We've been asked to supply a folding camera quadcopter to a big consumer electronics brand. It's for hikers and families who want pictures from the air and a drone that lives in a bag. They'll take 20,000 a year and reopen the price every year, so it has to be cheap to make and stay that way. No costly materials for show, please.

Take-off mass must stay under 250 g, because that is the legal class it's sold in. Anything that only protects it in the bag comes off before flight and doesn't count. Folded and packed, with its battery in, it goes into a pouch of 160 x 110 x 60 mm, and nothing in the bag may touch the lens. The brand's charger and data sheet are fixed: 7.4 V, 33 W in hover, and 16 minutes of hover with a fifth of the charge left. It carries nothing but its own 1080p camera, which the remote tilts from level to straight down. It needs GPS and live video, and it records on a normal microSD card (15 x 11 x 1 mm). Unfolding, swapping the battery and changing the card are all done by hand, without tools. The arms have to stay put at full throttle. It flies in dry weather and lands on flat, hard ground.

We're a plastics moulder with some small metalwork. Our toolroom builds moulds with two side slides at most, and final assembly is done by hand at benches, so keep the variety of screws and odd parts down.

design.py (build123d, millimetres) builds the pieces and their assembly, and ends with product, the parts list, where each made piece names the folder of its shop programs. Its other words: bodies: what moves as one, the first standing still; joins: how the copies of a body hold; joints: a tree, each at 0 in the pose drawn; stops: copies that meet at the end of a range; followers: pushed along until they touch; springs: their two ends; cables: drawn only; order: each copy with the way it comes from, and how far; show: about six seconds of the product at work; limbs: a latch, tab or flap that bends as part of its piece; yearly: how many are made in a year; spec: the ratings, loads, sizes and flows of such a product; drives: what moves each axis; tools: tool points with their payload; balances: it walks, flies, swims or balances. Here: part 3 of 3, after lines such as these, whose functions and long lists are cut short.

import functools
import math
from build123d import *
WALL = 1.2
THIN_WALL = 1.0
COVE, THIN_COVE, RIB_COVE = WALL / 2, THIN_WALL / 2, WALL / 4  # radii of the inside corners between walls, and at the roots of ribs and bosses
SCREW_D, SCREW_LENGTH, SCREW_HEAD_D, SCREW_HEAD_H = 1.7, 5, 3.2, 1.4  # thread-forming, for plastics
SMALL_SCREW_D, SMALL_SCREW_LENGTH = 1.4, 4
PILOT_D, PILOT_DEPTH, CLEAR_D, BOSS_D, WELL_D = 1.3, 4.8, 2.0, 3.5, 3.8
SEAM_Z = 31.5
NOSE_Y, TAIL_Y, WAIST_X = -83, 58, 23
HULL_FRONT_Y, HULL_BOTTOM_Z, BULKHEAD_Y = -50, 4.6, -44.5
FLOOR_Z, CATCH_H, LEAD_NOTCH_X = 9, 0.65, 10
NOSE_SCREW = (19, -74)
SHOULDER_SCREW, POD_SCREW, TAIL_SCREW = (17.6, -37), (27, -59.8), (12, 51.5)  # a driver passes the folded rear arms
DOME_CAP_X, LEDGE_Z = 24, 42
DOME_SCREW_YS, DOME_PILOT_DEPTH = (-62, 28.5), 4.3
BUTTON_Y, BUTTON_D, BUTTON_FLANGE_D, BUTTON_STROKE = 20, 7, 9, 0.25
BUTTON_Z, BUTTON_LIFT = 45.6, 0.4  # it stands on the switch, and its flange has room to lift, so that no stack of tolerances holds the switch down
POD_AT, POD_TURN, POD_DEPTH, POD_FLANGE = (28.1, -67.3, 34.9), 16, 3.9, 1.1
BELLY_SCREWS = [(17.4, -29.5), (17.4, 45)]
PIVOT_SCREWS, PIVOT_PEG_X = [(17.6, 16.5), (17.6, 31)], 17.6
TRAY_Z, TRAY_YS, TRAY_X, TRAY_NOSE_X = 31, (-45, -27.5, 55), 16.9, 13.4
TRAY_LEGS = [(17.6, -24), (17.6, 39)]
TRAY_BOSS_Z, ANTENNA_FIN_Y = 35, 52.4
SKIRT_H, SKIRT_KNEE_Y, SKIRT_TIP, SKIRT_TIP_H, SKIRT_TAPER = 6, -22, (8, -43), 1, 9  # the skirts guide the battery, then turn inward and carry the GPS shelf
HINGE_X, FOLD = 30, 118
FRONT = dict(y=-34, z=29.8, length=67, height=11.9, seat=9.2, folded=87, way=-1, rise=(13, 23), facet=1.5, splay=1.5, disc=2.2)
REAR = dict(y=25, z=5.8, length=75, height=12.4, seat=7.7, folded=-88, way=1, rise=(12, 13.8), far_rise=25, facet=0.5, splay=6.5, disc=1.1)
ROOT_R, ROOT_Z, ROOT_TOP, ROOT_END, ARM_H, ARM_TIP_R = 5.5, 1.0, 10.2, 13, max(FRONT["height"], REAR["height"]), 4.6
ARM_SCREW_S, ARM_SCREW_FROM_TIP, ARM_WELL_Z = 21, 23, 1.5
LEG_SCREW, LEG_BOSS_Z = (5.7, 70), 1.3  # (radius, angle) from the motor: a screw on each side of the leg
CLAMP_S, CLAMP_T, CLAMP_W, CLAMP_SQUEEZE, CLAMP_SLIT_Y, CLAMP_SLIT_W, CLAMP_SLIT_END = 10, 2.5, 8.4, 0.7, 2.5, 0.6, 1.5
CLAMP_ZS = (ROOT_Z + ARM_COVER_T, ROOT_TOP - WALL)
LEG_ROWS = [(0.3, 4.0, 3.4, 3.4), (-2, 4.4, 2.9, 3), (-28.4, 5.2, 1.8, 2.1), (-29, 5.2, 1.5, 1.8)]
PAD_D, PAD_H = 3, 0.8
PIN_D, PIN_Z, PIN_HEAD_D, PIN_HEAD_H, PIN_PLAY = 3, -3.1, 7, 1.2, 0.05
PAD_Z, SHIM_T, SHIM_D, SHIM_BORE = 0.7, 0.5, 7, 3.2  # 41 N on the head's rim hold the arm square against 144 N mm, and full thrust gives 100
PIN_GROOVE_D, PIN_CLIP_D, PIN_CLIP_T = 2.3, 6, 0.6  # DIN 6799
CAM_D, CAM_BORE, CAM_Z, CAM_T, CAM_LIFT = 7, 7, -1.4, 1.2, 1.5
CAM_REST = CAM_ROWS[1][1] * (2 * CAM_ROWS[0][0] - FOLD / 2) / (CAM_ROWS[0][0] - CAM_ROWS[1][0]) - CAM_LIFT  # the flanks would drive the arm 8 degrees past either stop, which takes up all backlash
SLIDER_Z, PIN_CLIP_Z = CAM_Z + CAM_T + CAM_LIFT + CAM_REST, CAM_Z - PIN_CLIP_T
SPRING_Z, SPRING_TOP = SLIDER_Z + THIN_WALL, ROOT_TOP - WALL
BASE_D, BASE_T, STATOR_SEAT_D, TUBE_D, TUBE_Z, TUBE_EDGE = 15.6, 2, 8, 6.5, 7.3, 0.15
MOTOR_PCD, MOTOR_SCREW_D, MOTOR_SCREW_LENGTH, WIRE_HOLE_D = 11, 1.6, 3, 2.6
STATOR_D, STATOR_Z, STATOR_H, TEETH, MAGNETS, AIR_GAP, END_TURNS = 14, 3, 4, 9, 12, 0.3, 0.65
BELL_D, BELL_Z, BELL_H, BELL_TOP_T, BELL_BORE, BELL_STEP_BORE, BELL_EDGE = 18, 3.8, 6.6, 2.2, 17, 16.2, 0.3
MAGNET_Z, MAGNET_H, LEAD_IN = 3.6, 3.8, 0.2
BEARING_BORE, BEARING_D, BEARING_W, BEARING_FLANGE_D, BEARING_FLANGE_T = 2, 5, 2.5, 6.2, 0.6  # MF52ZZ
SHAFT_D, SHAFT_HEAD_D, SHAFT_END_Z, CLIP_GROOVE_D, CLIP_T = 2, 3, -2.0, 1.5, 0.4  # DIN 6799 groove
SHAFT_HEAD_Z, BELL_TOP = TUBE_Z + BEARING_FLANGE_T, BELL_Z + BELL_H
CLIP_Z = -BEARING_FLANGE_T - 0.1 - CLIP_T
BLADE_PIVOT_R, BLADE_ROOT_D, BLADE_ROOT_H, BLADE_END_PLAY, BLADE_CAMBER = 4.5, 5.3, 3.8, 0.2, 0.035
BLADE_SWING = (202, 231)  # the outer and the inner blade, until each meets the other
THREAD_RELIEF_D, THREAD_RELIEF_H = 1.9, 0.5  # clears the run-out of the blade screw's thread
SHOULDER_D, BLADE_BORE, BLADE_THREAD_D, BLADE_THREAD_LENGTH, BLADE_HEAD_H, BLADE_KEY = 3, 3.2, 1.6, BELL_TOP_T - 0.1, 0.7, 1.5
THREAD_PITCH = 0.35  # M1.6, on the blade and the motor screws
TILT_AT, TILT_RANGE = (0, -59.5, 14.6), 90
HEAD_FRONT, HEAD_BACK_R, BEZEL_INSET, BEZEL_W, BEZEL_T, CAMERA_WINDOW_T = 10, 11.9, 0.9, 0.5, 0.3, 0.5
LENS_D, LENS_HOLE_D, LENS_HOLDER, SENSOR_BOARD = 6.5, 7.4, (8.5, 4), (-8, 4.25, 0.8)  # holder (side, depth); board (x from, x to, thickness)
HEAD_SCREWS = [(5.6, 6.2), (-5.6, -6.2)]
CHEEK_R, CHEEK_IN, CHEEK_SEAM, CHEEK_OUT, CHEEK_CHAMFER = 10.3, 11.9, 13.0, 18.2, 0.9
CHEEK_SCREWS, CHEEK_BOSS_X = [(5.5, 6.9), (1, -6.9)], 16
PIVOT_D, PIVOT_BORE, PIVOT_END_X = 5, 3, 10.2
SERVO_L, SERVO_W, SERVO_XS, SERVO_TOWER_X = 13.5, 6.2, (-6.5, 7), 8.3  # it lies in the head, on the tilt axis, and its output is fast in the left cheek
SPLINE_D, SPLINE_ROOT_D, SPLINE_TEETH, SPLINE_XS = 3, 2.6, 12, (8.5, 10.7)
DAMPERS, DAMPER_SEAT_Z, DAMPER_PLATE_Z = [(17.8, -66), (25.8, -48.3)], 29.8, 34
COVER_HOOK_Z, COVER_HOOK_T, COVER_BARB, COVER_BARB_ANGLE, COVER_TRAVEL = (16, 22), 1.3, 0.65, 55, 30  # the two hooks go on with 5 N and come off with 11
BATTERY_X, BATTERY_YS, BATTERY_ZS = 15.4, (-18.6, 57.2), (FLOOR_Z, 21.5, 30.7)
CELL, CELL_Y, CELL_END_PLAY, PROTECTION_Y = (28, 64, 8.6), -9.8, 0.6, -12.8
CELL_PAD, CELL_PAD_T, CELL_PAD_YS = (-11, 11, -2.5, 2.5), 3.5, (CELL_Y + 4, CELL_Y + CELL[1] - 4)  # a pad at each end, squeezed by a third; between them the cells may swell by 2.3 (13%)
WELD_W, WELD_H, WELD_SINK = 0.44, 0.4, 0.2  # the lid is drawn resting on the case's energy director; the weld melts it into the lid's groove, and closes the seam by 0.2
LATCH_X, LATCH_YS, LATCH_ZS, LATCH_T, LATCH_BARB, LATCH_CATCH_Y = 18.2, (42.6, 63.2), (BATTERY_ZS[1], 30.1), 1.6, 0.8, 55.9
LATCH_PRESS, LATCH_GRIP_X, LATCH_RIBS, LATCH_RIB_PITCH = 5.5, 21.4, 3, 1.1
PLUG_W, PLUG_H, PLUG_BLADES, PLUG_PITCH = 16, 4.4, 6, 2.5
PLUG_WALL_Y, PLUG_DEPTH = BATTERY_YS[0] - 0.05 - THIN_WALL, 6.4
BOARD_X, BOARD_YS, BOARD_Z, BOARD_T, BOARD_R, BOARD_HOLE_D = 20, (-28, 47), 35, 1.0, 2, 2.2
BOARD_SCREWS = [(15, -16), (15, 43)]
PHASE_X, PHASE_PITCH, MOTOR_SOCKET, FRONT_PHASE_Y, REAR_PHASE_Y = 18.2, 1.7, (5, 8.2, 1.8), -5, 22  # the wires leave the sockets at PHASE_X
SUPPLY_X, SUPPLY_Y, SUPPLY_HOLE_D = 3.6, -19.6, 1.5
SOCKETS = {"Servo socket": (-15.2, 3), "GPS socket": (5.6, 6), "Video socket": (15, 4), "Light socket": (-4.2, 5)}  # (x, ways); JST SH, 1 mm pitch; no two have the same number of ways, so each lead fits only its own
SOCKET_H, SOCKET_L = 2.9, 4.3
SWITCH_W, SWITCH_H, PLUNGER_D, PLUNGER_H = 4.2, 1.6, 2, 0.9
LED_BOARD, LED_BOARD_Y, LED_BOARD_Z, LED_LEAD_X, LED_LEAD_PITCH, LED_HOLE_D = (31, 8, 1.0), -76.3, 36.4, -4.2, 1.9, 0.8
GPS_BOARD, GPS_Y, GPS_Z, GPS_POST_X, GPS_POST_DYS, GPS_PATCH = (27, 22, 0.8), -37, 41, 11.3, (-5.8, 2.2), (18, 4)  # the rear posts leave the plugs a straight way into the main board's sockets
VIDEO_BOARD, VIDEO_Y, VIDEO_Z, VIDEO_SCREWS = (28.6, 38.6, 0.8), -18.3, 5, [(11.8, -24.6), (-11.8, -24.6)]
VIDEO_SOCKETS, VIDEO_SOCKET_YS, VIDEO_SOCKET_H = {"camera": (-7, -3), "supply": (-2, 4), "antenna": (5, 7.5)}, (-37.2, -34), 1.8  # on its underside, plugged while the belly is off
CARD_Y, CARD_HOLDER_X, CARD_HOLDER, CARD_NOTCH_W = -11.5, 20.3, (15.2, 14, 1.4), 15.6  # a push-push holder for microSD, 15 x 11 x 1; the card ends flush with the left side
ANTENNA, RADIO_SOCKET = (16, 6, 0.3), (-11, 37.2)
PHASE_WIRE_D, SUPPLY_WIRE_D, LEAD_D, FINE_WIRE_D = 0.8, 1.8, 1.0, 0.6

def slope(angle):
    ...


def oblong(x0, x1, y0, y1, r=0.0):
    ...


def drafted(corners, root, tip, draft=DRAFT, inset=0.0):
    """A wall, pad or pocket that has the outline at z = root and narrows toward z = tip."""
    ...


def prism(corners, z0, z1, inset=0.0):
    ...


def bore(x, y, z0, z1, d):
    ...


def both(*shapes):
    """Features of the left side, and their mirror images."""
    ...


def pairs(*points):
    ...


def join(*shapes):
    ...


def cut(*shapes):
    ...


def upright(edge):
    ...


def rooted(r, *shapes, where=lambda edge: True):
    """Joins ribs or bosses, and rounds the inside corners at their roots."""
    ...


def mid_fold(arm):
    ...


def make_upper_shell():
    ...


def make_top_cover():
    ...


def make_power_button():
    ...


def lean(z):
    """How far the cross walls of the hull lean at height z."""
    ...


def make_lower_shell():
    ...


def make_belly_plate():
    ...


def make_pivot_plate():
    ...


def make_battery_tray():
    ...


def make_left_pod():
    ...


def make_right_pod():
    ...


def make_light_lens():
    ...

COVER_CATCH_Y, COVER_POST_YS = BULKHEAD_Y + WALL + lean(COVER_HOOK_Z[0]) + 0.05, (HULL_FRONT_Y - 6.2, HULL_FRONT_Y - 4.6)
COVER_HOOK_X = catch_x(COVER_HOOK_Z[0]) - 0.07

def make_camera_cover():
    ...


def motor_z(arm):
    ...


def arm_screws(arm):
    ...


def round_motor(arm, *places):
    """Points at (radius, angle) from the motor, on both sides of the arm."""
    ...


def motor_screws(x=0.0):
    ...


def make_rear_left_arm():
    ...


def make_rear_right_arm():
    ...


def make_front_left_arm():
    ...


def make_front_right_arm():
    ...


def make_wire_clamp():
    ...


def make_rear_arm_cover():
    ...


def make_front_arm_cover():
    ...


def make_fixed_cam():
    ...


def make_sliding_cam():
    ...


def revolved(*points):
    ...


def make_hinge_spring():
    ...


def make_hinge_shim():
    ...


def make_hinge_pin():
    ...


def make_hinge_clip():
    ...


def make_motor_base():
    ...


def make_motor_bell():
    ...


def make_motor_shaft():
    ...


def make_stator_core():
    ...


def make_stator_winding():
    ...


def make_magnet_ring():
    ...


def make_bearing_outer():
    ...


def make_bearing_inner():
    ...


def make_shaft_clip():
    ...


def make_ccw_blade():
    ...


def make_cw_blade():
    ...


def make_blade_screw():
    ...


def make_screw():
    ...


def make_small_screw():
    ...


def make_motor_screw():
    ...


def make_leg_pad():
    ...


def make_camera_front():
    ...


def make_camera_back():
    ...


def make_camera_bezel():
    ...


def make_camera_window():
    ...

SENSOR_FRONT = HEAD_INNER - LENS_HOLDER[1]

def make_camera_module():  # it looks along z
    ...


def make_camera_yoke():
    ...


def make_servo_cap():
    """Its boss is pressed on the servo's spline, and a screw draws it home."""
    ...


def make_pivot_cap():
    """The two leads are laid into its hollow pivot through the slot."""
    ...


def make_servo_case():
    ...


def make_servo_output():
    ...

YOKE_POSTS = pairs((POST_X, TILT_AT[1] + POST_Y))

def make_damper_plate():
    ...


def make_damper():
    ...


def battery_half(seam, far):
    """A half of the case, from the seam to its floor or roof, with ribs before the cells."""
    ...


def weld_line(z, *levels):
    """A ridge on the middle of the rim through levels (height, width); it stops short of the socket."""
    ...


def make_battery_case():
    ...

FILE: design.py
def make_battery_lid():
    y0, y1, x, catch, grip = *LATCH_YS, LATCH_X, LATCH_CATCH_Y, LATCH_GRIP_X
    ribs = [corner for k in range(LATCH_RIBS) for y in [y1 - (LATCH_RIBS - k) * LATCH_RIB_PITCH] for corner in ((grip + 0.2 * k, y), (grip + 0.2 * k + 0.6, y + 0.4), (grip + 0.2 * k + 0.6, y + 0.75))]
    latch = [(BATTERY_X - THIN_WALL / 2, y0), (x, y0, 1.5), (x, catch - 3.2), (x + LATCH_BARB, catch - 0.6), (x + LATCH_BARB, catch), (x, catch), (x, TAIL_Y + 0.4), *ribs, (grip + 0.8, y1),
             (grip - 1.2, y1), (grip - 1.3, TAIL_Y + 3), (x - LATCH_T, TAIL_Y + 1.4), (x - LATCH_T, y0 + LATCH_T, 0.5), (BATTERY_X - THIN_WALL / 2, y0 + LATCH_T)]
    with BuildPart() as lid:
        add(battery_half(*BATTERY_ZS[1:]).part)
        rooted(THIN_COVE, *both(drafted(latch, *LATCH_ZS, 0.55)), where=lambda edge: upright(edge) and abs(edge.center().X) < BATTERY_X)
        cut(weld_line(BATTERY_ZS[1], (-0.1, WELD_W + 0.04), (WELD_H - WELD_SINK, WELD_W + 0.04)))
    return lid.part


def block(x0, x1, y0, y1, z0, z1, r=0.0):
    with BuildPart() as part:
        add(prism(oblong(x0, x1, y0, y1, r), z0, z1))
    return part.part


def make_cell():
    w, length, t = CELL
    with BuildPart() as cell:
        Box(w, length, t, align=(Align.CENTER, Align.MIN, Align.MIN))
        fillet(cell.edges().filter_by(Axis.Y), 1.5)
    return cell.part


def make_cell_pad():
    return block(*CELL_PAD, 0, CELL_PAD_T)


def make_protection_board():
    with BuildPart() as board:
        add(block(-12.5, 12.5, PROTECTION_Y, PROTECTION_Y + 1, BATTERY_ZS[0] + THIN_WALL, BATTERY_ZS[2] - THIN_WALL - 0.3))
        add(block(-9, 9, PROTECTION_Y - 1, PROTECTION_Y, BATTERY_ZS[0] + 3, BATTERY_ZS[0] + 8))
    return board.part


PLUG_FACE_Y, PLUG_ZS = BATTERY_YS[0] - 0.05, (BATTERY_ZS[1] - PLUG_H / 2, BATTERY_ZS[1] + PLUG_H / 2)


def plug_blades(grow=0.0):
    xs = [(k - (PLUG_BLADES - 1) / 2) * PLUG_PITCH for k in range(PLUG_BLADES)]
    return [prism(oblong(x - 0.3 - grow, x + 0.3 + grow, PLUG_FACE_Y, PLUG_FACE_Y + 4 + 10 * grow), BATTERY_ZS[1] - 1.3 - grow, BATTERY_ZS[1] + 1.3 + grow) for x in xs]


def make_battery_socket():
    """The pack's half, whose live contacts lie sunk; its flange bears inside the case when the pack is pulled."""
    flange = BATTERY_YS[0] + THIN_WALL + 0.1
    with BuildPart() as socket:
        add(block(-PLUG_W / 2, PLUG_W / 2, BATTERY_YS[0], PROTECTION_Y, *PLUG_ZS))
        add(block(-PLUG_W / 2 - 1.5, PLUG_W / 2 + 1.5, flange, flange + THIN_WALL, *PLUG_ZS))
        cut(*plug_blades(0.02))
    return socket.part


def make_battery_plug():
    """The drone's half, with a flange on each side of the wall that it stands in."""
    with BuildPart() as plug:
        add(block(-PLUG_W / 2, PLUG_W / 2, PLUG_FACE_Y - PLUG_DEPTH, PLUG_FACE_Y, *PLUG_ZS))
        for y in (PLUG_WALL_Y - 0.1, PLUG_WALL_Y - WALL - 0.2 - THIN_WALL):
            add(block(-PLUG_W / 2 - 1.5, PLUG_W / 2 + 1.5, y, y + THIN_WALL, *PLUG_ZS))
        join(*plug_blades())
    return plug.part


# ---- Boards and modules
def make_main_board():
    with BuildPart() as board:
        with BuildSketch():
            with Locations((0, sum(BOARD_YS) / 2)):
                RectangleRounded(2 * BOARD_X, BOARD_YS[1] - BOARD_YS[0], BOARD_R)
            with Locations(*pairs(*BOARD_SCREWS)):
                Circle(BOARD_HOLE_D / 2, mode=Mode.SUBTRACT)
            with Locations(*pairs((SUPPLY_X, SUPPLY_Y))):
                Circle(SUPPLY_HOLE_D / 2, mode=Mode.SUBTRACT)
        extrude(amount=BOARD_T)
    return board.part


LED_HOLES = [(LED_LEAD_X + k * LED_LEAD_PITCH, 2.6) for k in range(-2, 3)]


def make_light_board():
    with BuildPart() as board:
        with BuildSketch():
            Rectangle(*LED_BOARD[:2])
            with Locations(*LED_HOLES):
                Circle(LED_HOLE_D / 2, mode=Mode.SUBTRACT)
        extrude(amount=LED_BOARD[2])
    return board.part


def lead_socket(ways):
    """A side-entry socket with its plug in it; the mouth is at y = 0."""
    with BuildPart() as socket:
        add(block(-ways / 2 - 1, ways / 2 + 1, 0, SOCKET_L, 0, SOCKET_H))
        add(block(-ways / 2 - 0.5, ways / 2 + 0.5, -1.2, 0, 0.4, SOCKET_H - 0.3))
    return socket.part


def make_motor_socket():
    """A flat socket whose keyed plug is pressed in from above; the wires leave it at x = 0."""
    length, w, h = MOTOR_SOCKET
    with BuildPart() as socket:
        add(block(-length, 0, -w / 2, w / 2, 0, h - 0.3))
        add(block(0.8 - length, 0, 1 - w / 2, w / 2 - 1, h - 0.3, h))
    return socket.part


def make_switch_case():
    with BuildPart() as case:
        add(block(-SWITCH_W / 2, SWITCH_W / 2, -SWITCH_W / 2 + 0.5, SWITCH_W / 2 - 0.5, 0, SWITCH_H))
        cut(bore(0, 0, 0.6, SWITCH_H, PLUNGER_D + 0.06))
    return case.part


def make_switch_plunger():
    return revolved((0, 0.6 + BUTTON_STROKE), (PLUNGER_D / 2, 0.6 + BUTTON_STROKE), (PLUNGER_D / 2, SWITCH_H + PLUNGER_H), (0, SWITCH_H + PLUNGER_H))


GPS_HOLES = pairs(*((GPS_POST_X, dy) for dy in GPS_POST_DYS))


def make_gps_module():
    (w, length, t), (x, ways) = GPS_BOARD, SOCKETS["GPS socket"]
    with BuildPart() as module:
        with BuildSketch():
            RectangleRounded(w, length, 2)
            with Locations(*GPS_HOLES):
                Circle(CLEAR_D / 2, mode=Mode.SUBTRACT)
        extrude(amount=t)
        add(block(-6, 6, 0, 9, -1.6, 0))  # the receiver's shield
        add(block(x - ways / 2 - 1, x + ways / 2 + 1, -10.5, -7.5, -2.4, 0))  # the socket
    return module.part


def make_antenna():
    w, h, t = ANTENNA
    with BuildPart() as antenna:
        add(block(-w / 2, w / 2, -h / 2, h / 2, 0, t, 0.8))
        add(block(-1.2, 1.2, -1, 1, t, t + 0.9))
    return antenna.part


def make_antenna_socket():
    with BuildPart() as socket:
        add(block(-1.3, 1.3, -1.3, 1.3, 0, 0.4))
        add(bore(0, 0, 0.4, 2, 2))
    return socket.part


def make_gps_patch():
    w, t = GPS_PATCH
    with BuildPart() as patch:
        add(block(-w / 2, w / 2, -w / 2, w / 2, 0, t, 1))
        add(bore(0, 1.5, t, t + 0.4, 2))
    return patch.part


def make_video_module():
    w, length, t = VIDEO_BOARD
    with BuildPart() as module:
        with BuildSketch():
            with Locations((0, VIDEO_Y)):
                RectangleRounded(w, length, 1.5)
            with Locations((CARD_HOLDER_X - CARD_HOLDER[0] / 2, CARD_Y)):
                Rectangle(CARD_HOLDER[0], CARD_HOLDER[1] + 1)
            with Locations(*VIDEO_SCREWS):
                Circle(CLEAR_D / 2, mode=Mode.SUBTRACT)
        extrude(amount=t)
        add(block(-9, 9, VIDEO_Y - 13, VIDEO_Y + 15, -2, 0, 1))  # the shield
        add(block(CARD_HOLDER_X - CARD_HOLDER[0], CARD_HOLDER_X, CARD_Y - CARD_HOLDER[1] / 2, CARD_Y + CARD_HOLDER[1] / 2, t, t + CARD_HOLDER[2]))  # the card holder
        cut(prism(oblong(CARD_HOLDER_X - 14, CARD_HOLDER_X, CARD_Y - 5.6, CARD_Y + 5.6), t + 0.15, t + CARD_HOLDER[2] - 0.15))
        for xs in VIDEO_SOCKETS.values():
            add(block(*xs, *VIDEO_SOCKET_YS, -VIDEO_SOCKET_H, 0))
    return module.part


# ---- Where things stand
STATIONS = {"front left": (FRONT, 1), "front right": (FRONT, -1), "rear left": (REAR, 1), "rear right": (REAR, -1)}
CCW_STATIONS, CW_STATIONS = ("front right", "rear left"), ("front left", "rear right")  # seen from above
UPSIDE_DOWN = Rotation(180, 0, 0)
CAMERA = Location(TILT_AT)
CHEEKS = CAMERA * Location(Plane.YZ)
FACE = CAMERA * Location(Plane.XZ.offset(HEAD_FRONT - CAMERA_WINDOW_T))
LIGHT_BOARD = Location(Plane((0, LED_BOARD_Y, LED_BOARD_Z), x_dir=(1, 0, 0), z_dir=(0, -1, 0)))
BOARD_TOP = BOARD_Z + BOARD_T
ANTENNAS = [Pos(0, BULKHEAD_Y + WALL + lean(22), 22) * Rotation(0.7 - 90, 0, 0), Pos(0, ANTENNA_FIN_Y + WALL - 4.2 * slope(0.7), TRAY_Z + WALL + 4.2) * Rotation(0.7 - 90, 0, 0)]  # video, control
MOTOR_SOCKETS = [Location((side * PHASE_X, FRONT_PHASE_Y if arm is FRONT else REAR_PHASE_Y, BOARD_TOP), (0, 0, 90 - 90 * side)) for arm, side in STATIONS.values()]


def heading(angle, side):
    return angle if side > 0 else 180 - angle


def arm_at(station):
    arm, side = STATIONS[station]
    return Location((side * HINGE_X, arm["y"], arm["z"]), (0, 0, heading(arm["folded"], side)))


def fixed_cam_at(station):
    arm, side = STATIONS[station]
    return Location((side * HINGE_X, arm["y"], arm["z"] + CAM_Z), (0, 0, heading(mid_fold(arm), side)))


def motor_at(station):
    arm = STATIONS[station][0]
    return arm_at(station) * Pos(arm["length"], 0, motor_z(arm))


def bearings_at(station):
    return [motor_at(station) * Pos(0, 0, -BEARING_FLANGE_T), motor_at(station) * Pos(0, 0, TUBE_Z + BEARING_FLANGE_T) * UPSIDE_DOWN]


def outward(station):
    """1 if the arm's own +y is its outer side when folded."""
    arm, side = STATIONS[station]
    return side * arm["way"]


def pivots_at(station):
    """The outer and the inner blade pivot."""
    return [motor_at(station) * Pos(0, way * outward(station) * BLADE_PIVOT_R, BELL_TOP) for way in (1, -1)]


def blades_at(station):
    return [pivot * Rotation(0, 0, 180 - outward(station) * STATIONS[station][0]["splay"]) for pivot in pivots_at(station)]


def clamp_at(station):
    """Its slit lies on the side of the wire window."""
    return arm_at(station) * Location(Plane((CLAMP_S, 0, sum(CLAMP_ZS) / 2), x_dir=(0, -outward(station), 0), z_dir=(-outward(station), 0, 0)).offset(-CLAMP_T / 2))


def pod_at(side):
    return Location((side * POD_AT[0], *POD_AT[1:]), (0, 0, side * POD_TURN)) * Rotation(90, 0, 0)


def from_below(points, z):
    return [Pos(x, y, z) * UPSIDE_DOWN for x, y in points]


def from_above(points, z):
    return [Pos(x, y, z) for x, y in points]


SCREWS = {
    "Arm screw": [arm_at(s) * place for s, (arm, _) in STATIONS.items() for place in from_below([(x, 0) for x in arm_screws(arm)], ARM_WELL_Z)],
    "Leg screw": [arm_at(s) * place for s in ("front left", "front right") for place in from_below(round_motor(FRONT, LEG_SCREW), 0)],
    "Shell screw": from_below(pairs(NOSE_SCREW, SHOULDER_SCREW, POD_SCREW), SEAM_Z - WALL) + from_below(pairs(TAIL_SCREW), TRAY_BOSS_Z - WALL),
    "Top cover screw": from_below([(0, y) for y in DOME_SCREW_YS], LEDGE_Z - WALL),
    "Belly screw": from_below(pairs(*BELLY_SCREWS), FLOOR_Z - 2 * WALL - 0.4),
    "Pivot plate screw": from_below(pairs(*PIVOT_SCREWS), REAR["z"] + PAD_Z - WALL - 0.4),
    "Tray screw": from_below(pairs(*TRAY_LEGS), FLOOR_Z - WALL),
    "Board screw": from_above(pairs(*BOARD_SCREWS), BOARD_TOP),
    "GPS screw": from_above([(x, GPS_Y + y) for x, y in GPS_HOLES], GPS_Z + GPS_BOARD[2]),
    "Video screw": from_below(VIDEO_SCREWS, VIDEO_Z),
    "Yoke screw": from_above(YOKE_POSTS, DAMPER_PLATE_Z + WALL),
    "Camera screw": [CAMERA * Pos(x, WALL, z) * Rotation(-90, 0, 0) for x, z in HEAD_SCREWS],
}

if __name__ == "__main__":
    screw, small_screw, motor_screw, blade_screw = make_screw(), make_small_screw(), make_motor_screw(), make_blade_screw()
    front_cover, rear_cover, pad, clamp = make_front_arm_cover(), make_rear_arm_cover(), make_leg_pad(), make_wire_clamp()
    pin, shim, spring, fixed_cam, sliding_cam = make_hinge_pin(), make_hinge_shim(), make_hinge_spring(), make_fixed_cam(), make_sliding_cam()
    base, core, winding, bell, magnets, shaft = make_motor_base(), make_stator_core(), make_stator_winding(), make_motor_bell(), make_magnet_ring(), make_motor_shaft()
    outer, inner, clip, ccw_blade, cw_blade = make_bearing_outer(), make_bearing_inner(), make_shaft_clip(), make_ccw_blade(), make_cw_blade()
    hinge_clip, damper, cell, cell_pad, antenna, motor_socket = make_hinge_clip(), make_damper(), make_cell(), make_cell_pad(), make_antenna(), make_motor_socket()
    socket_at = {name: Pos(x, BOARD_YS[0] + 0.6, BOARD_TOP) for name, (x, _) in SOCKETS.items()}
    assembly = Compound(children=[
        Location() * make_lower_shell(),  # Lower shell-1
        Location() * make_upper_shell(),  # Upper shell-1
        Location() * make_top_cover(),  # Top cover-1
        Location() * make_belly_plate(),  # Belly plate-1
        Location() * make_pivot_plate(),  # Rear pivot plate-1
        Location() * make_battery_tray(),  # Battery tray-1
        pod_at(1) * make_left_pod(),  # Left pod-1
        pod_at(-1) * make_right_pod(),  # Right pod-1
        Location() * make_light_lens(),  # Light lens-1
        Location() * make_camera_cover(),  # Camera cover-1
        Pos(0, BUTTON_Y, BUTTON_Z) * make_power_button(),  # Power button-1
        arm_at("front left") * make_front_left_arm(),  # Front left arm-1
        arm_at("front right") * make_front_right_arm(),  # Front right arm-1
        arm_at("rear left") * make_rear_left_arm(),  # Rear left arm-1
        arm_at("rear right") * make_rear_right_arm(),  # Rear right arm-1
        *[arm_at(s) * front_cover for s in ("front left", "front right")],  # Front arm cover
        *[arm_at(s) * rear_cover for s in ("rear left", "rear right")],  # Rear arm cover
        *[arm_at(s) * Pos(FRONT["length"] + LEG_ROWS[-1][1], 0, LEG_ROWS[-1][0]) * pad for s in ("front left", "front right")],  # Leg pad
        *[clamp_at(s) * clamp for s in STATIONS],  # Wire clamp
        *[arm_at(s) * pin for s in STATIONS],  # Hinge pin
        *[arm_at(s) * Pos(0, 0, PIN_CLIP_Z) * hinge_clip for s in STATIONS],  # Hinge clip
        *[arm_at(s) * Pos(0, 0, ROOT_TOP) * shim for s in STATIONS],  # Hinge shim
        *[arm_at(s) * Pos(0, 0, SPRING_Z) * spring for s in STATIONS],  # Hinge spring
        *[arm_at(s) * Pos(0, 0, SLIDER_Z) * sliding_cam for s in STATIONS],  # Sliding cam
        *[fixed_cam_at(s) * fixed_cam for s in STATIONS],  # Fixed cam
        *[motor_at(s) * base for s in STATIONS],  # Motor base
        *[motor_at(s) * core for s in STATIONS],  # Stator core
        *[motor_at(s) * winding for s in STATIONS],  # Stator winding
        *[motor_at(s) * bell for s in STATIONS],  # Motor bell
        *[motor_at(s) * magnets for s in STATIONS],  # Rotor magnet ring
        *[motor_at(s) * shaft for s in STATIONS],  # Motor shaft
        *[motor_at(s) * Pos(0, 0, CLIP_Z) * clip for s in STATIONS],  # Shaft clip
        *[place * outer for s in STATIONS for place in bearings_at(s)],  # Bearing outer ring
        *[place * inner for s in STATIONS for place in bearings_at(s)],  # Bearing inner ring
        *[motor_at(s) * place * motor_screw for s in STATIONS for place in from_below(motor_screws(), -WALL)],  # Motor screw
        *[place * ccw_blade for s in CCW_STATIONS for place in blades_at(s)],  # Propeller blade CCW
        *[place * cw_blade for s in CW_STATIONS for place in blades_at(s)],  # Propeller blade CW
        *[place * blade_screw for s in STATIONS for place in pivots_at(s)],  # Pivot screw
        CAMERA * make_camera_front(),  # Camera front housing-1
        CAMERA * make_camera_back(),  # Camera back housing-1
        CAMERA * Location(Plane.XZ) * make_camera_module(),  # Camera module-1
        FACE * make_camera_bezel(),  # Camera bezel-1
        FACE * make_camera_window(),  # Camera window-1
        CAMERA * make_camera_yoke(),  # Camera yoke-1
        CHEEKS * make_servo_cap(),  # Servo cap-1
        CHEEKS * make_pivot_cap(),  # Pivot cap-1
        CAMERA * make_servo_case(),  # Tilt servo case-1
        CAMERA * make_servo_output(),  # Tilt servo output-1
        *[CAMERA * Pos(side * (CHEEK_BOSS_X + THIN_WALL), y, z) * Rotation(0, side * 90, 0) * small_screw for side in (1, -1) for y, z in CHEEK_SCREWS],  # Cheek screw
        CAMERA * Pos(SPLINE_XS[1] + WALL, 0, 0) * Rotation(0, 90, 0) * small_screw,  # Servo screw-1
        Location() * make_damper_plate(),  # Damper plate-1
        *[place * damper for place in from_above(pairs(*DAMPERS), DAMPER_SEAT_Z)],  # Damper
        Location() * make_battery_case(),  # Battery case-1
        Location() * make_battery_lid(),  # Battery lid-1
        *[Pos(0, CELL_Y, BATTERY_ZS[0] + THIN_WALL + k * CELL[2]) * cell for k in range(2)],  # Cell
        *[Pos(0, y, BATTERY_ZS[0] + THIN_WALL + 2 * CELL[2]) * cell_pad for y in CELL_PAD_YS],  # Cell pad
        Location() * make_protection_board(),  # Protection board-1
        Location() * make_battery_plug(),  # Battery plug-1
        Location() * make_battery_socket(),  # Battery socket-1
        Pos(0, 0, BOARD_Z) * make_main_board(),  # Main board-1
        LIGHT_BOARD * make_light_board(),  # Light board-1
        socket_at["Servo socket"] * lead_socket(SOCKETS["Servo socket"][1]),  # Servo socket-1
        socket_at["GPS socket"] * lead_socket(SOCKETS["GPS socket"][1]),  # GPS socket-1
        socket_at["Video socket"] * lead_socket(SOCKETS["Video socket"][1]),  # Video socket-1
        socket_at["Light socket"] * lead_socket(SOCKETS["Light socket"][1]),  # Light socket-1
        *[place * motor_socket for place in MOTOR_SOCKETS],  # Motor socket
        Pos(0, BUTTON_Y, BOARD_TOP) * make_switch_case(),  # Power switch-1
        Pos(0, BUTTON_Y, BOARD_TOP) * make_switch_plunger(),  # Switch plunger-1
        Pos(0, GPS_Y, GPS_Z) * make_gps_module(),  # GPS module-1
        Pos(0, GPS_Y, GPS_Z + GPS_BOARD[2]) * make_gps_patch(),  # GPS patch-1
        Pos(0, 0, VIDEO_Z) * make_video_module(),  # Video module-1
        *[place * antenna for place in ANTENNAS],  # Antenna
        Pos(*RADIO_SOCKET, BOARD_TOP) * make_antenna_socket(),  # Antenna socket-1
        *[place * screw for place in SCREWS["Arm screw"]],  # Arm screw
        *[place * screw for place in SCREWS["Leg screw"]],  # Leg screw
        *[place * screw for place in SCREWS["Shell screw"]],  # Shell screw
        *[place * screw for place in SCREWS["Top cover screw"]],  # Top cover screw
        *[place * screw for place in SCREWS["Belly screw"]],  # Belly screw
        *[place * screw for place in SCREWS["Pivot plate screw"]],  # Pivot plate screw
        *[place * screw for place in SCREWS["Tray screw"]],  # Tray screw
        *[place * screw for place in SCREWS["Board screw"]],  # Board screw
        *[place * screw for place in SCREWS["GPS screw"]],  # GPS screw
        *[place * screw for place in SCREWS["Video screw"]],  # Video screw
        *[place * screw for place in SCREWS["Yoke screw"]],  # Yoke screw
        *[place * screw for place in SCREWS["Camera screw"]],  # Camera screw
    ])


# ---- The product
GREY, DARK, BLACK, INNER, SMOKED = "#4a4c4e plastic", "#2b2f38 plastic", "#14161f plastic", "#202020 plastic", "#020204 clear"
STATOR = "frameless outrunner stator 1404, 9 teeth, 2700 rpm/V, 7.4 V 4 A"
BEARING = "flanged ball bearing MF52ZZ 2x5x2.5"
SERVO = "1.7 g micro servo without lugs, 13.5 x 6.2 x 17, 5 V, 0.15 kg cm, with potentiometer"
SWITCH = "tactile switch 4.2 x 3.2 x 2.5, 12 V 50 mA"
GPS = "GPS module 3.3 V with 18 x 18 x 4 patch antenna"


def made(name, material, finish, **more):
    return name, {"folder": name.lower().replace(" ", "_"), "material": material, "finish": finish, **more}


def bought(name, what, finish, material, grams, **more):
    return name, {"bought": what, "finish": finish, "material": material, "grams": grams, **more}


def copies(name, *numbers):
    return [f"{name}-{n}" for n in numbers]


def share(name, k, each):
    """The copies of a piece that belong to station number k."""
    return copies(name, *range(each * (k - 1) + 1, each * k + 1))


def all_of(name):
    return copies(name, *range(1, len(SCREWS[name]) + 1))


def point(place, *xyz):
    return list((place * Pos(*xyz)).position)


def direction(place, *xyz):
    return list((place * Pos(*xyz)).position - place.position)


def thread(male, d, pitch, start, end):
    return {"male": male, "d": d, "pitch": pitch, "from": start, "to": end}


def put(names, way=None, travel=None, **more):
    return {"put": [names] if isinstance(names, str) else names, **({"from": list(way), "travel": travel} if way else {}), **more}


UP, DOWN, FORE, AFT = (0, 0, 1), (0, 0, -1), (0, -1, 0), (0, 1, 0)
pieces = dict([
    made("Lower shell", "ABS", GREY), made("Upper shell", "ABS", GREY), made("Top cover", "ABS", DARK), made("Belly plate", "ABS", BLACK),
    made("Rear pivot plate", "PA6-GF30", GREY), made("Battery tray", "ABS", INNER), made("Left pod", "ABS", "#23273a plastic"), made("Right pod", "ABS", "#23273a plastic"),
    made("Light lens", "PC", "#0a8fd8 plastic"),  # a translucent, diffusing grade
    made("Camera cover", "PC", SMOKED), made("Power button", "ABS", GREY),
    *(made(f"{station.capitalize()} arm", "PC-ABS", GREY) for station in STATIONS), made("Front arm cover", "PC-ABS", GREY), made("Rear arm cover", "PC-ABS", GREY),
    made("Fixed cam", "PA6", "#e8e4d8 plastic"), made("Sliding cam", "acetal (POM)", "white plastic"), made("Hinge spring", "spring steel", "steel"), made("Wire clamp", "silicone", "black rubber"),
    made("Hinge pin", "cold-heading steel C10C", "zinc steel"),
    made("Motor base", "aluminium 6061-T6", "black anodised aluminium",
         threads=[thread(False, MOTOR_SCREW_D, THREAD_PITCH, [x, y, 0], [x, y, BASE_T]) for x, y in motor_screws()]),
    made("Motor bell", "aluminium 6061-T6", "#a9b0c6 anodised aluminium",
         threads=[thread(False, BLADE_THREAD_D, THREAD_PITCH, [0, y, BELL_TOP - THREAD_RELIEF_H], [0, y, BELL_TOP - BELL_TOP_T]) for y in (BLADE_PIVOT_R, -BLADE_PIVOT_R)]),
    made("Motor shaft", "case-hardening steel 16MnCr5", "steel"),
    made("Propeller blade CCW", "PA6-GF30", BLACK), made("Propeller blade CW", "PA6-GF30", BLACK),
    made("Pivot screw", "bolt steel 23MnB4", "blackened steel", threads=[thread(True, BLADE_THREAD_D, THREAD_PITCH, [0, 0, -THREAD_PITCH], [0, 0, -BLADE_THREAD_LENGTH])]),
    made("Camera front housing", "ABS", BLACK), made("Camera back housing", "ABS", BLACK), made("Camera bezel", "aluminium 5052-H32", "aluminium"),
    made("Camera window", "PC", SMOKED),  # clear over the lens, and printed dark round it
    made("Camera yoke", "PA6-GF30", BLACK), made("Servo cap", "ABS", BLACK), made("Pivot cap", "ABS", BLACK), made("Damper plate", "ABS", INNER), made("Damper", "silicone", "black rubber"),
    made("Battery case", "PC-ABS V0", GREY), made("Battery lid", "PC-ABS V0", GREY), made("Cell pad", "foam", "black foam"),
    made("Main board", "FR4", "green"), made("Light board", "FR4", "green"),
    *((name, {"bought": f"TAPPING {SCREW_D}x{SCREW_LENGTH}", "finish": "blackened steel"}) for name in SCREWS),
    *((name, {"bought": f"TAPPING {SMALL_SCREW_D}x{SMALL_SCREW_LENGTH}", "finish": "blackened steel"}) for name in ("Cheek screw", "Servo screw")),
    ("Motor screw", {"bought": f"ISO7045 M{MOTOR_SCREW_D}x{MOTOR_SCREW_LENGTH}"}),  # bought with a nylon patch on its thread
    ("Hinge shim", {"bought": f"NYLON M{PIN_D}"}), ("Hinge clip", {"bought": f"DIN6799 {PIN_GROOVE_D}"}), ("Shaft clip", {"bought": f"DIN6799 {CLIP_GROOVE_D}"}), ("Leg pad", {"bought": f"FOOT {PAD_D}x{PAD_H}"}),
    bought("Stator core", STATOR, "steel", "electrical steel M270-35A", 1.9), bought("Stator winding", STATOR, "copper", "copper", 1.4),
    bought("Rotor magnet ring", f"outrunner rotor ring {BELL_BORE} x {MAGNET_H}, steel with {MAGNETS} NdFeB magnets N40SH", "blackened steel", "steel", 1.55),
    bought("Bearing outer ring", BEARING, "steel", "bearing steel 100Cr6", 0.2), bought("Bearing inner ring", BEARING, "steel", "bearing steel 100Cr6", 0.08),
    bought("Camera module", "1080p fixed-focus camera module 8.5 x 8.5 x 5.6, 3.3 V 0.4 W", "#101014 plastic", "ABS", 0.7),
    bought("Tilt servo case", SERVO, "#27408b plastic", "ABS", 1.6), bought("Tilt servo output", SERVO, "white plastic", "acetal (POM)", 0.1),
    bought("Cell", "lithium-polymer pouch cell 862864, 3.7 V 1.5 Ah, 15 C", "aluminium", "aluminium", 28),
    bought("Protection board", "2S lithium protection board 7.4 V 22 A with over-current cut-off at 35 A, 40 A fuse, balancer and thermistor", "green", "FR4", 1.9),
    bought("Battery plug", "6-blade battery plug 21 A, three blades a pole", "black plastic", "PA6", 0.9), bought("Battery socket", "6-blade battery socket 21 A", "black plastic", "PA6", 1),
    bought("Motor socket", "flat wire-to-board socket with keyed plug, 3 ways, 1.7 mm pitch, 4 A", "black plastic", "PA6", 0.12),
    *(bought(name, f"JST SH side-entry socket with plug, {ways} ways, 1 A", "#efe9da plastic", "PA6", 0.03 * (ways + 2)) for name, (_, ways) in SOCKETS.items()),
    bought("Power switch", SWITCH, "steel", "steel", 0.05), bought("Switch plunger", SWITCH, "black plastic", "PA6", 0.01),
    bought("GPS module", GPS, "#16305c plastic", "FR4", 2), bought("GPS patch", GPS, "#d9b9a0 plastic", "ceramic", 5.5),

    bought("Antenna", "self-adhesive flexible antenna 16 x 6 with coaxial lead", "black plastic", "PET", 0.2), bought("Antenna socket", "U.FL socket with plug", "brass", "brass", 0.05),
    bought("Video module", "5 GHz Wi-Fi video module with push-push microSD slot, 5 V 1.5 W", "#1d5a38 plastic", "FR4", 5.5),
])

bodies = {"frame": []}
joins, joints, stops, followers, springs, drives, cables, groups = [], [], [], [], [], [], [], []
OPEN_BLADES, SPIN = {}, {}
for k, (station, (arm, side)) in enumerate(STATIONS.items(), 1):
    ccw, front = station in CCW_STATIONS, arm is FRONT
    arm_copy, cover = f"{station.capitalize()} arm-1", f"{'Front' if front else 'Rear'} arm cover-{2 - k % 2}"
    blades = share(f"Propeller blade {'CCW' if ccw else 'CW'}", (CCW_STATIONS if ccw else CW_STATIONS).index(station) + 1, 2)
    outers, inners = share("Bearing outer ring", k, 2), share("Bearing inner ring", k, 2)
    base, core, winding, bell, magnets, shaft, clip, slider, cam, spring = (f"{name}-{k}" for name in (
        "Motor base", "Stator core", "Stator winding", "Motor bell", "Rotor magnet ring", "Motor shaft", "Shaft clip", "Sliding cam", "Fixed cam", "Hinge spring"))
    fold, rotor = f"{station} fold", f"{station} rotor"
    bodies[f"{station} arm"] = [arm_copy, cover, f"Wire clamp-{k}", base, core, winding, spring, *outers, *share("Motor screw", k, 3), *share("Arm screw", k, 2), *[f"Leg pad-{k}", *share("Leg screw", k, 2)] * front]
    bodies[f"{station} cam"] = [slider]
    bodies[rotor] = [bell, magnets, shaft, clip, *inners, *share("Pivot screw", k, 2)]
    # The bearings' outer rings are a light press, with retaining compound; the inner rings are a push fit, kept by the shaft's head and the clip
    joins += [[core, base, "glue"], [magnets, bell, "glue"], [shaft, bell, "press"], [clip, shaft, "snap"], *([ring_copy, base, "press"] for ring_copy in outers), *([ring_copy, shaft, "press"] for ring_copy in inners),
              *[[f"Leg pad-{k}", cover, "glue"]] * front, [f"Hinge clip-{k}", f"Hinge pin-{k}", "snap"]]
    joins += [[screw_copy, bell, "glue"] for screw_copy in share("Pivot screw", k, 2)]  # a drop of medium-strength thread lock
    first = {} if front else {f"front {station.split()[1]} fold": FOLD}
    joints.append({"name": fold, "type": "hinge", "on": "frame", "moves": f"{station} arm", "at": point(arm_at(station), 0, 0, ROOT_TOP / 2), "axis": [0, 0, side * arm["way"]], "range": [0, FOLD],
                   "holds_by": [slider, cam], **({"after": first} if first else {})})
    joints.append({"name": f"{station} cam", "type": "slide", "on": f"{station} arm", "moves": f"{station} cam", "at": point(arm_at(station), 0, 0, SLIDER_Z), "axis": UP, "range": [0, CAM_LIFT - CAM_REST]})
    followers.append({"joint": f"{station} cam", "between": [slider, cam], "toward": -1})
    springs.append({"copy": spring, "from": [f"{station} cam", point(arm_at(station), 0, 0, SPRING_Z)], "to": [f"{station} arm", point(arm_at(station), 0, 0, SPRING_TOP)]})
    stops += [{"joint": fold, "at": at, "between": [arm_copy, "Upper shell-1" if front else "Lower shell-1"]} for at in (0, FOLD)]
    stops += [{"joint": fold, "at": FOLD, "between": [arm_copy, "Rear pivot plate-1"]}] * (not front)
    joints.append({"name": rotor, "type": "hinge", "on": f"{station} arm", "moves": rotor, "at": point(motor_at(station), 0, 0, BELL_Z), "axis": UP, "after": {**first, fold: FOLD}})
    drives.append({"joint": rotor, "by": [core, magnets], "rated": 0.008, "peak": 0.013, "speed": 14000 * 6})
    SPIN[rotor] = 1 if ccw else -1
    for name, blade, pivot, way, swing in zip(("outer", "inner"), blades, pivots_at(station), (1, -1), BLADE_SWING):
        body, opened = f"{station} {name} blade", 90 - way * arm["splay"]
        bodies[body] = [blade]
        joints.append({"name": body, "type": "hinge", "on": rotor, "moves": body, "at": point(pivot, 0, 0, BLADE_ROOT_H / 2), "axis": [0, 0, -way * outward(station)], "range": [0, swing],
                       "holds_by": "load", "after": {**first, fold: FOLD}})
        OPEN_BLADES[body] = opened
    groups += [
        {"group": f"{station} bell", "steps": [put(bell), put(shaft, DOWN, 8), put(magnets, DOWN, 8)]},
        {"group": f"{station} stator", "steps": [put(base), put([core, winding], UP, 8), put([outers[0], inners[0]], DOWN, 5), put([outers[1], inners[1]], UP, 5)]},
        {"group": f"{station} motor", "steps": [put(f"@{station} stator"), put(f"@{station} bell", UP, 14), put(clip, direction(motor_at(station), -1, 0, 0), 10)]},
        {"group": f"{station} arm", "steps": [put(arm_copy), put(f"@{station} motor", UP, 12), put(share("Motor screw", k, 3), DOWN, 10), put(f"Wire clamp-{k}", DOWN, 10), put(cover, DOWN, 8),
                                              put(share("Arm screw", k, 2), DOWN, 8), *[put(share("Leg screw", k, 2), DOWN, 8), put(f"Leg pad-{k}", DOWN, 3)] * front,
                                              put(f"Hinge shim-{k}", UP, 5), put(f"Hinge pin-{k}", UP, 16), put(spring, DOWN, 14), put(slider, DOWN, 10), put(cam, DOWN, 6),
                                              put(f"Hinge clip-{k}", direction(arm_at(station), -1, 0, 0), 8), put(blades[1], UP, 8), put(blades[0], UP, 8), put(share("Pivot screw", k, 2), UP, 9)]},
    ]

bodies["camera"] = [*(f"Camera {name}-1" for name in ("front housing", "back housing", "module", "bezel", "window")), "Tilt servo case-1", *all_of("Camera screw")]
bodies["camera cover"] = ["Camera cover-1"]
bodies["battery"] = ["Battery case-1", "Battery lid-1", "Cell-1", "Cell-2", "Cell pad-1", "Cell pad-2", "Protection board-1", "Battery socket-1"]
bodies["button"] = ["Power button-1", "Switch plunger-1"]
# Cells, pads, servo, camera module and antennas are stuck with adhesive tape; the battery's halves are welded ultrasonically.
joins += [["Camera bezel-1", "Camera front housing-1", "glue"], ["Camera window-1", "Camera front housing-1", "glue"], ["Battery lid-1", "Battery case-1", "weld"],
          ["Cell-1", "Battery case-1", "glue"], ["Cell-2", "Cell-1", "glue"], ["Cell pad-1", "Cell-2", "glue"], ["Cell pad-2", "Cell-2", "glue"], ["Battery socket-1", "Protection board-1", "solder"],
          ["Light lens-1", "Upper shell-1", "glue"], ["Camera module-1", "Camera front housing-1", "glue"], ["Tilt servo case-1", "Camera back housing-1", "glue"], ["Tilt servo output-1", "Servo cap-1", "press"],
          *([socket, "Main board-1", "solder"] for socket in copies("Motor socket", 1, 2, 3, 4)),
          *([f"{name}-1", "Main board-1", "solder"] for name in (*SOCKETS, "Power switch", "Antenna socket")), ["Antenna-1", "Lower shell-1", "glue"], ["Antenna-2", "Battery tray-1", "glue"],
          *([f"Damper-{n}", holder, "snap"] for n in range(1, 5) for holder in ("Lower shell-1", "Damper plate-1"))]
joints += [
    {"name": "camera tilt", "type": "hinge", "on": "frame", "moves": "camera", "at": TILT_AT, "axis": [1, 0, 0], "range": [0, TILT_RANGE], "after": {"camera cover": COVER_TRAVEL}},
    {"name": "camera cover", "type": "slide", "on": "frame", "moves": "camera cover", "at": [0, HULL_FRONT_Y, TILT_AT[2]], "axis": FORE, "range": [0, COVER_TRAVEL], "comes_out": True,
     "holds_by": ["Camera cover-1", "Lower shell-1"]},
    {"name": "battery", "type": "slide", "on": "frame", "moves": "battery", "at": [0, TAIL_Y, BATTERY_ZS[1]], "axis": AFT, "range": [0, 85], "comes_out": True,
     "holds_by": ["Battery lid-1", "Lower shell-1"], "after": {"left latch": LATCH_PRESS, "right latch": LATCH_PRESS}},
    {"name": "button", "type": "slide", "on": "frame", "moves": "button", "at": [0, BUTTON_Y, BUTTON_Z], "axis": DOWN, "range": [0, BUTTON_STROKE], "holds_by": ["Switch plunger-1", "Power switch-1"]},
]
drives.append({"joint": "camera tilt", "by": ["Tilt servo output-1", "Tilt servo case-1"], "rated": 0.007, "peak": 0.0147, "speed": 30})
limbs = [limb for name, side in (("left", 1), ("right", -1)) for limb in (
    {"name": f"{name} latch", "of": "Battery lid-1", "box": [[min(side * 16.4, side * 23), LATCH_YS[0] + 2, LATCH_ZS[0] - 1], [max(side * 16.4, side * 23), LATCH_YS[1] + 1, LATCH_ZS[1] + 1]],
     "at": [side * (LATCH_X - 0.5), LATCH_YS[0] + 2, LATCH_ZS[0]], "axis": [0, 0, side], "range": [0, LATCH_PRESS]},
    {"name": f"{name} hook", "of": "Camera cover-1", "box": [[min(side * 18.4, side * 21.2), COVER_POST_YS[1] + 0.1, COVER_HOOK_Z[0] - 1], [max(side * 18.4, side * 21.2), COVER_CATCH_Y + 4, COVER_HOOK_Z[1] + 1]],
     "at": [side * (COVER_HOOK_X - COVER_HOOK_T / 2), COVER_POST_YS[1] + 0.1, COVER_HOOK_Z[0]], "axis": [0, 0, side], "range": [0, 4.1]})]
followers += [{"joint": f"{name} hook", "between": [f"{name} hook", "Lower shell-1"], "toward": -1} for name in ("left", "right")]


def cable(d, colour, *through):
    return {"d": d, "finish": f"{colour} rubber", "through": [[body, list(at), list(way)] for body, at, way in through]}


def lead(colours, *through):
    """Fine wires side by side, through (body, point, direction, step from wire to wire)."""
    return [cable(FINE_WIRE_D, colour, *((body, Vector(at) + Vector(step) * (k - (len(colours) - 1) / 2), way) for body, at, way, step in through)) for k, colour in enumerate(colours)]


def on_frame(*points):
    return [("frame", *entry) for entry in points]


# Supply rails
# - Battery, 7.4 V 1.5 Ah (11.1 Wh), 4.5 A in hover and 16.5 A at most (four motors that their drivers limit to 4 A, and 0.5 A for the rest): cells of 22 A, protection board of 22 A that cuts off at 35,
#   blade socket and plug of 21 A, two 18 AWG leads, main board of 17 A. The pack's latches keep it from going in upside down. It is charged outside the drone, through its socket.
# - 5 V 2 A from the step-down converter U7, which the power button starts and the controller holds on: video module, tilt servo.
# - 3.3 V 0.6 A from U8: controller, inertial sensor, barometer, radio with its amplifier, GPS, light board with the compass. The camera takes 3.3 V from the video module.
# Loads and signals
# - Each motor: one sensorless three-phase driver (U1 to U4, 8 A peak), which the controller sets and watches over I2C, and three 26 AWG wires through the arm to a keyed plug; no encoder and no brake.
#   The wires' crimped contacts are led through the arm and then clicked into the plug.
# - Tilt servo with its potentiometer: three-core lead through the hollow pivot to the servo socket. Light board: five wires to the light socket, for the LEDs (switched by Q1) and the compass.
# - GPS: four-core lead on the first four ways of the six-way GPS socket (time pulse and enable stay open). Video module: four-core lead to the four-way video socket.
# - The stop button is on the remote: the controller raises DRVOFF, which opens all four bridges. Pulling the battery isolates.
#   Each driver's watchdog opens its bridge when the controller is silent for 1 s; when the remote is silent for 3 s, the controller lands the drone and raises DRVOFF.
for (station, (arm, side)), socket in zip(STATIONS.items(), MOTOR_SOCKETS):
    place, tip, deck, inner, rootward = arm_at(station), arm["length"], motor_z(arm), -outward(station), (-1, 0, 0)
    for k, colour in zip((-1, 0, 1), ("black", "white", "red")):
        pin_y = socket.position.Y + k * PHASE_PITCH * (-1 if arm is FRONT else 1)  # the controller gives each driver its sense of rotation
        across, z = k * inner * (PHASE_WIRE_D + 0.05), sum(CLAMP_ZS) / 2 + k
        in_arm = [((tip - MOTOR_PCD / 2, across, deck + STATOR_Z - END_TURNS), DOWN), ((tip - MOTOR_PCD / 2, across, deck + 0.9), DOWN), ((tip - 8.6, across, deck - 2.1), rootward),
                  ((tip - 11, across, deck - 2.1), rootward), ((tip - ARM_SCREW_FROM_TIP + 1, inner * 2.7, z), rootward), ((ARM_SCREW_S, inner * 3, z), rootward),
                  *(((CLAMP_S + way * CLAMP_T / 2, inner * CLAMP_SLIT_Y, z), rootward) for way in (1, -1)), ((4.2, inner * 5.1, z), (-1, inner, 0))]
        z += arm["z"]
        if arm is FRONT:  # a loop beside the battery gives the 11 mm that folding takes
            in_body = [((side * 20.4, -31.2 + 0.9 * k, 30.6 + 0.3 * k), (0, 0.2, -1)), ((side * 20.5, -26.4, 26.6 + k), (0, 1, -0.8)), ((side * 20.2, -21, 19 + 1.2 * k), (0, 1, -1.2)),
                       ((side * 18.6, -13.5, 14.5 + 1.2 * k), AFT), ((side * 20, pin_y, 23), UP)]
        else:
            in_body = [((side * 20.8, REAR_PHASE_Y + 0.4 + 0.8 * k, z), (-side, -0.3, 0.3)), ((side * (18 + 0.9 * k), 16, 14.6), (0, -1, 0.3)), ((side * (18 + 0.9 * k), 10.5, 19), UP),
                       ((side * (18.8 + 0.9 * k), 15.5, 23.6), (0, 1, 0.3)), ((side * 20.6, pin_y, TRAY_Z - 2), UP)]
        cables.append(cable(PHASE_WIRE_D, colour, *((f"{station} arm", point(place, *at), direction(place, *way)) for at, way in in_arm),
                            *on_frame(*in_body, ((side * (BOARD_X + 1), pin_y, BOARD_Z - 0.7), UP), ((side * PHASE_X, pin_y, BOARD_TOP + 1), (-side, 0, 0)))))
MOUTH_Y, MOUTH_Z, VIDEO_MOUTH_Z = BOARD_YS[0] - 0.6, BOARD_TOP + SOCKET_H / 2, VIDEO_Z - VIDEO_SOCKET_H / 2
camera_x, supply_x, antenna_x = (sum(xs) / 2 for xs in VIDEO_SOCKETS.values())
servo_x, gps_socket_x, video_x, light_x = (x for x, _ in SOCKETS.values())
gps_x = gps_socket_x - 1  # the middle of its first four ways
_, tilt_y, tilt_z = TILT_AT
PINS, FLAT, STACKED = (1, 0, 0), (0.65, 0, 0), (0, 0, 0.65)
for side, colour in ((1, "red"), (-1, "black")):
    cables.append(cable(SUPPLY_WIRE_D, colour, *on_frame(((side * SUPPLY_X, PLUG_WALL_Y - 3.8, BATTERY_ZS[1] + PLUG_H / 2), UP), ((side * SUPPLY_X, SUPPLY_Y, BOARD_Z), UP))))
    cables += [cable(LEAD_D, colour, ("battery", (side * way * 7, CELL_Y, z), FORE), ("battery", (side * way * 7, PROTECTION_Y + 1, z), FORE)) for way, z in ((1, 16.4), (-1, 22.4))]  # the cells' flat tabs


def to_video(x, step):
    """Down through the floor, and round the module's front edge to a socket on its underside."""
    y = VIDEO_SOCKET_YS[0]
    return ((x, y - 2.8, FLOOR_Z + 1.5), DOWN, FLAT), ((x, y - 2.8, VIDEO_MOUTH_Z + 2.6), DOWN, FLAT), ((x, y, VIDEO_MOUTH_Z), AFT, step)


def through_pivot(dy, dz):
    """Out of the head, through the hollow pivot and the right cheek, and through the bulkhead."""
    return [("camera", (-PIVOT_END_X - 0.4, tilt_y + dy, tilt_z + dz), (-1, 0, 0), STACKED), *on_frame(((-12.4, tilt_y + dy, tilt_z + dz), (-1, 0, 0), STACKED), ((-15.2 + dy, tilt_y + 3, tilt_z + dz), AFT, STACKED),
                                                                                                        ((-14.4 + dy, tilt_y + CHEEK_R, tilt_z + dz), AFT, STACKED), ((-13 + dy, BULKHEAD_Y + 0.6, tilt_z + dz), (0.25, 1, 0), STACKED))]


cables += [
    *lead(("black", "red", "#c87020"), ("camera", (SERVO_XS[0], tilt_y + 0.4, tilt_z), (-1, 0, 0), STACKED), *through_pivot(0.4, 0), *on_frame(
        ((-12.7, -37, 17), (0, 1, 0.7), STACKED), ((-13.8, -32.4, 23), (-0.2, 0.2, 1), FLAT), ((-14.8, -32.2, 29), UP, FLAT), ((-15, -32.2, 33.8), UP, FLAT), ((servo_x, MOUTH_Y, MOUTH_Z), AFT, PINS))),
    *lead(("black", "grey"), ("camera", (SENSOR_BOARD[0], tilt_y - SENSOR_FRONT - 0.5, tilt_z), (-1, 0.6, 0), STACKED), ("camera", (-9.2, tilt_y - 2.2, tilt_z), AFT, STACKED), *through_pivot(-0.4, 0),
          *on_frame(((-9.6, -40.6, tilt_z), (1, 0.3, 0), STACKED), *to_video(camera_x, FLAT))),
    *lead(("red", "white", "yellow", "black"), *on_frame(((gps_x, MOUTH_Y, MOUTH_Z), FORE, PINS), ((gps_x, -36, MOUTH_Z - 1), FORE, PINS), ((gps_x, GPS_Y - 7.5, GPS_Z - 1.3), FORE, PINS))),
    *lead(("red", "white", "yellow", "black"), *on_frame(((video_x, MOUTH_Y, MOUTH_Z), FORE, PINS), ((video_x + 0.2, -32.2, 33.8), DOWN, FLAT), ((video_x, -32.2, TRAY_Z - SKIRT_H), DOWN, FLAT), ((7, -35.5, 18), (-1, -0.5, -0.8), FLAT),
                                                         *to_video(supply_x, PINS))),
    *lead(("red", "black", "yellow", "green", "blue"), *on_frame(((light_x, MOUTH_Y, MOUTH_Z), FORE, PINS), ((light_x, -46, MOUTH_Z + 0.6), FORE, FLAT), ((light_x, -66, MOUTH_Z + 0.9), FORE, FLAT),
                                                                 ((LED_LEAD_X, LED_BOARD_Y, LED_BOARD_Z + LED_HOLES[0][1]), FORE, (LED_LEAD_PITCH, 0, 0)))),
    *lead(("grey",), *on_frame((point(ANTENNAS[0], 1.2, 0, ANTENNA[2] + 0.5), (1, 0.2, 0), FLAT), *to_video(antenna_x, FLAT))),
    cable(FINE_WIRE_D, "grey", *on_frame(((RADIO_SOCKET[0] + 1, RADIO_SOCKET[1], BOARD_TOP + 1.3), (1, 0.4, 0.1)), ((-6.5, 44, 39), (0, 1, 0.1)), ((-6, 52, 40.1), AFT), ((-4.6, 55, 38.4), (0.4, 0, -1)),
                                         (point(ANTENNAS[1], -1.2, 0, ANTENNA[2] + 0.5), (1, 0, 0)))),
]

# Every lead is plugged while its socket lies open: those of the main board before the top goes on, those of the video module before the belly does.
order = [
    *groups,
    {"group": "camera front", "steps": [put("Camera front housing-1"), put("Camera module-1", AFT, 12), put("Camera bezel-1", FORE, 4), put("Camera window-1", FORE, 3)]},
    {"group": "camera head", "steps": [put("Camera back housing-1"), put(["Tilt servo case-1", "Tilt servo output-1"], FORE, 14), put("@camera front", FORE, 10), put(all_of("Camera screw"), AFT, 18)]},
    {"group": "gimbal", "steps": [put("Camera yoke-1"), put("@camera head", FORE, 25), put("Servo cap-1", (1, 0, 0), 10), put([*copies("Cheek screw", 1, 2), "Servo screw-1"], (1, 0, 0), 12),
                                  put("Pivot cap-1", (-1, 0, 0), 10), put(copies("Cheek screw", 3, 4), (-1, 0, 0), 7)]},
    {"group": "board", "steps": [put("Main board-1"), put([*(f"{name}-1" for name in (*SOCKETS, "Antenna socket")), *copies("Motor socket", 1, 2, 3, 4)], UP, 5), put(["Power switch-1", "Switch plunger-1"], UP, 5)]},
    {"group": "dome", "steps": [put("Top cover-1"), put("Power button-1", DOWN, 12)]},
    {"group": "top", "steps": [put("Upper shell-1"), put("Light lens-1", path=[[0, 4.2, 0], [0, 0, -12]]), put("@dome", UP, 12), put(all_of("Top cover screw"), DOWN, 16)]},
    {"group": "protection", "steps": [put("Protection board-1"), put("Battery socket-1", FORE, 5)]},
    {"group": "battery", "steps": [put("Battery case-1"), put("Cell-1", UP, 16), put("Cell-2", UP, 8), put(copies("Cell pad", 1, 2), UP, 4), put("@protection", UP, 16), put("Battery lid-1", UP, 12)]},
    {"group": "tray", "steps": [put("Battery tray-1"), put("Antenna-2", AFT, 5)]},
    put("Lower shell-1"), put("Antenna-1", path=[[0, 3, 0], [0, 0, 16]]), put("Battery plug-1", UP, 16),
    put("@rear left arm", path=[[0, 0, -1.5], [30, 0, 0]]), put("@rear right arm", path=[[0, 0, -1.5], [-30, 0, 0]]), put("Rear pivot plate-1", DOWN, 12), put(all_of("Pivot plate screw"), DOWN, 10),
    put(copies("Damper", 1, 2, 3, 4), UP, 8), put("Damper plate-1", UP, 14), put("@gimbal", DOWN, 36), put(all_of("Yoke screw"), UP, 14),
    put("@tray", UP, 26), put(all_of("Tray screw"), DOWN, 10), put("@board", UP, 10), put(all_of("Board screw"), UP, 8), put("Light board-1", UP, 10),
    put("@front left arm", UP, 40), put("@front right arm", UP, 40), put(["GPS module-1", "GPS patch-1"], UP, 6), put(all_of("GPS screw"), UP, 10), put(["Left pod-1", "Right pod-1"], UP, 12),
    put("@top", UP, 20), put(all_of("Shell screw"), DOWN, 40),
    put("Video module-1", DOWN, 8), put(all_of("Video screw"), DOWN, 8), put("Belly plate-1", DOWN, 10), put(all_of("Belly screw"), DOWN, 12),
    put("@battery", AFT, 85), put("Camera cover-1", FORE, COVER_TRAVEL),
]

product = {
    "name": "Folding GPS camera quadcopter drone",
    "yearly": 20000,
    "balances": True,
    "pieces": pieces, "bodies": bodies, "joins": joins, "joints": joints, "stops": stops, "followers": followers, "springs": springs, "limbs": limbs, "drives": drives,
    "tools": [{"on": "Camera window-1", "at": [0, TILT_AT[1] - HEAD_FRONT, TILT_AT[2]], "payload_kg": 0.01}],
    "cables": cables,
    "order": order,
    "show": [
        {"move": {"camera cover": COVER_TRAVEL, "front left fold": FOLD, "front right fold": FOLD}, "seconds": 1.2},
        {"move": {"rear left fold": FOLD, "rear right fold": FOLD}, "seconds": 1},
        {"move": OPEN_BLADES, "light": True, "seconds": 0.6},
        {"move": {**{rotor: 1080 * way for rotor, way in SPIN.items()}, "camera tilt": TILT_RANGE}, "seconds": 2, "steady": True},
        {"move": {**{rotor: 1800 * way for rotor, way in SPIN.items()}, "camera tilt": 0}, "seconds": 1.3, "steady": True},
    ],
    "spec": {"grams": 230, "volts": 7.4, "watts": 33, "run_hours": 0.27},
}
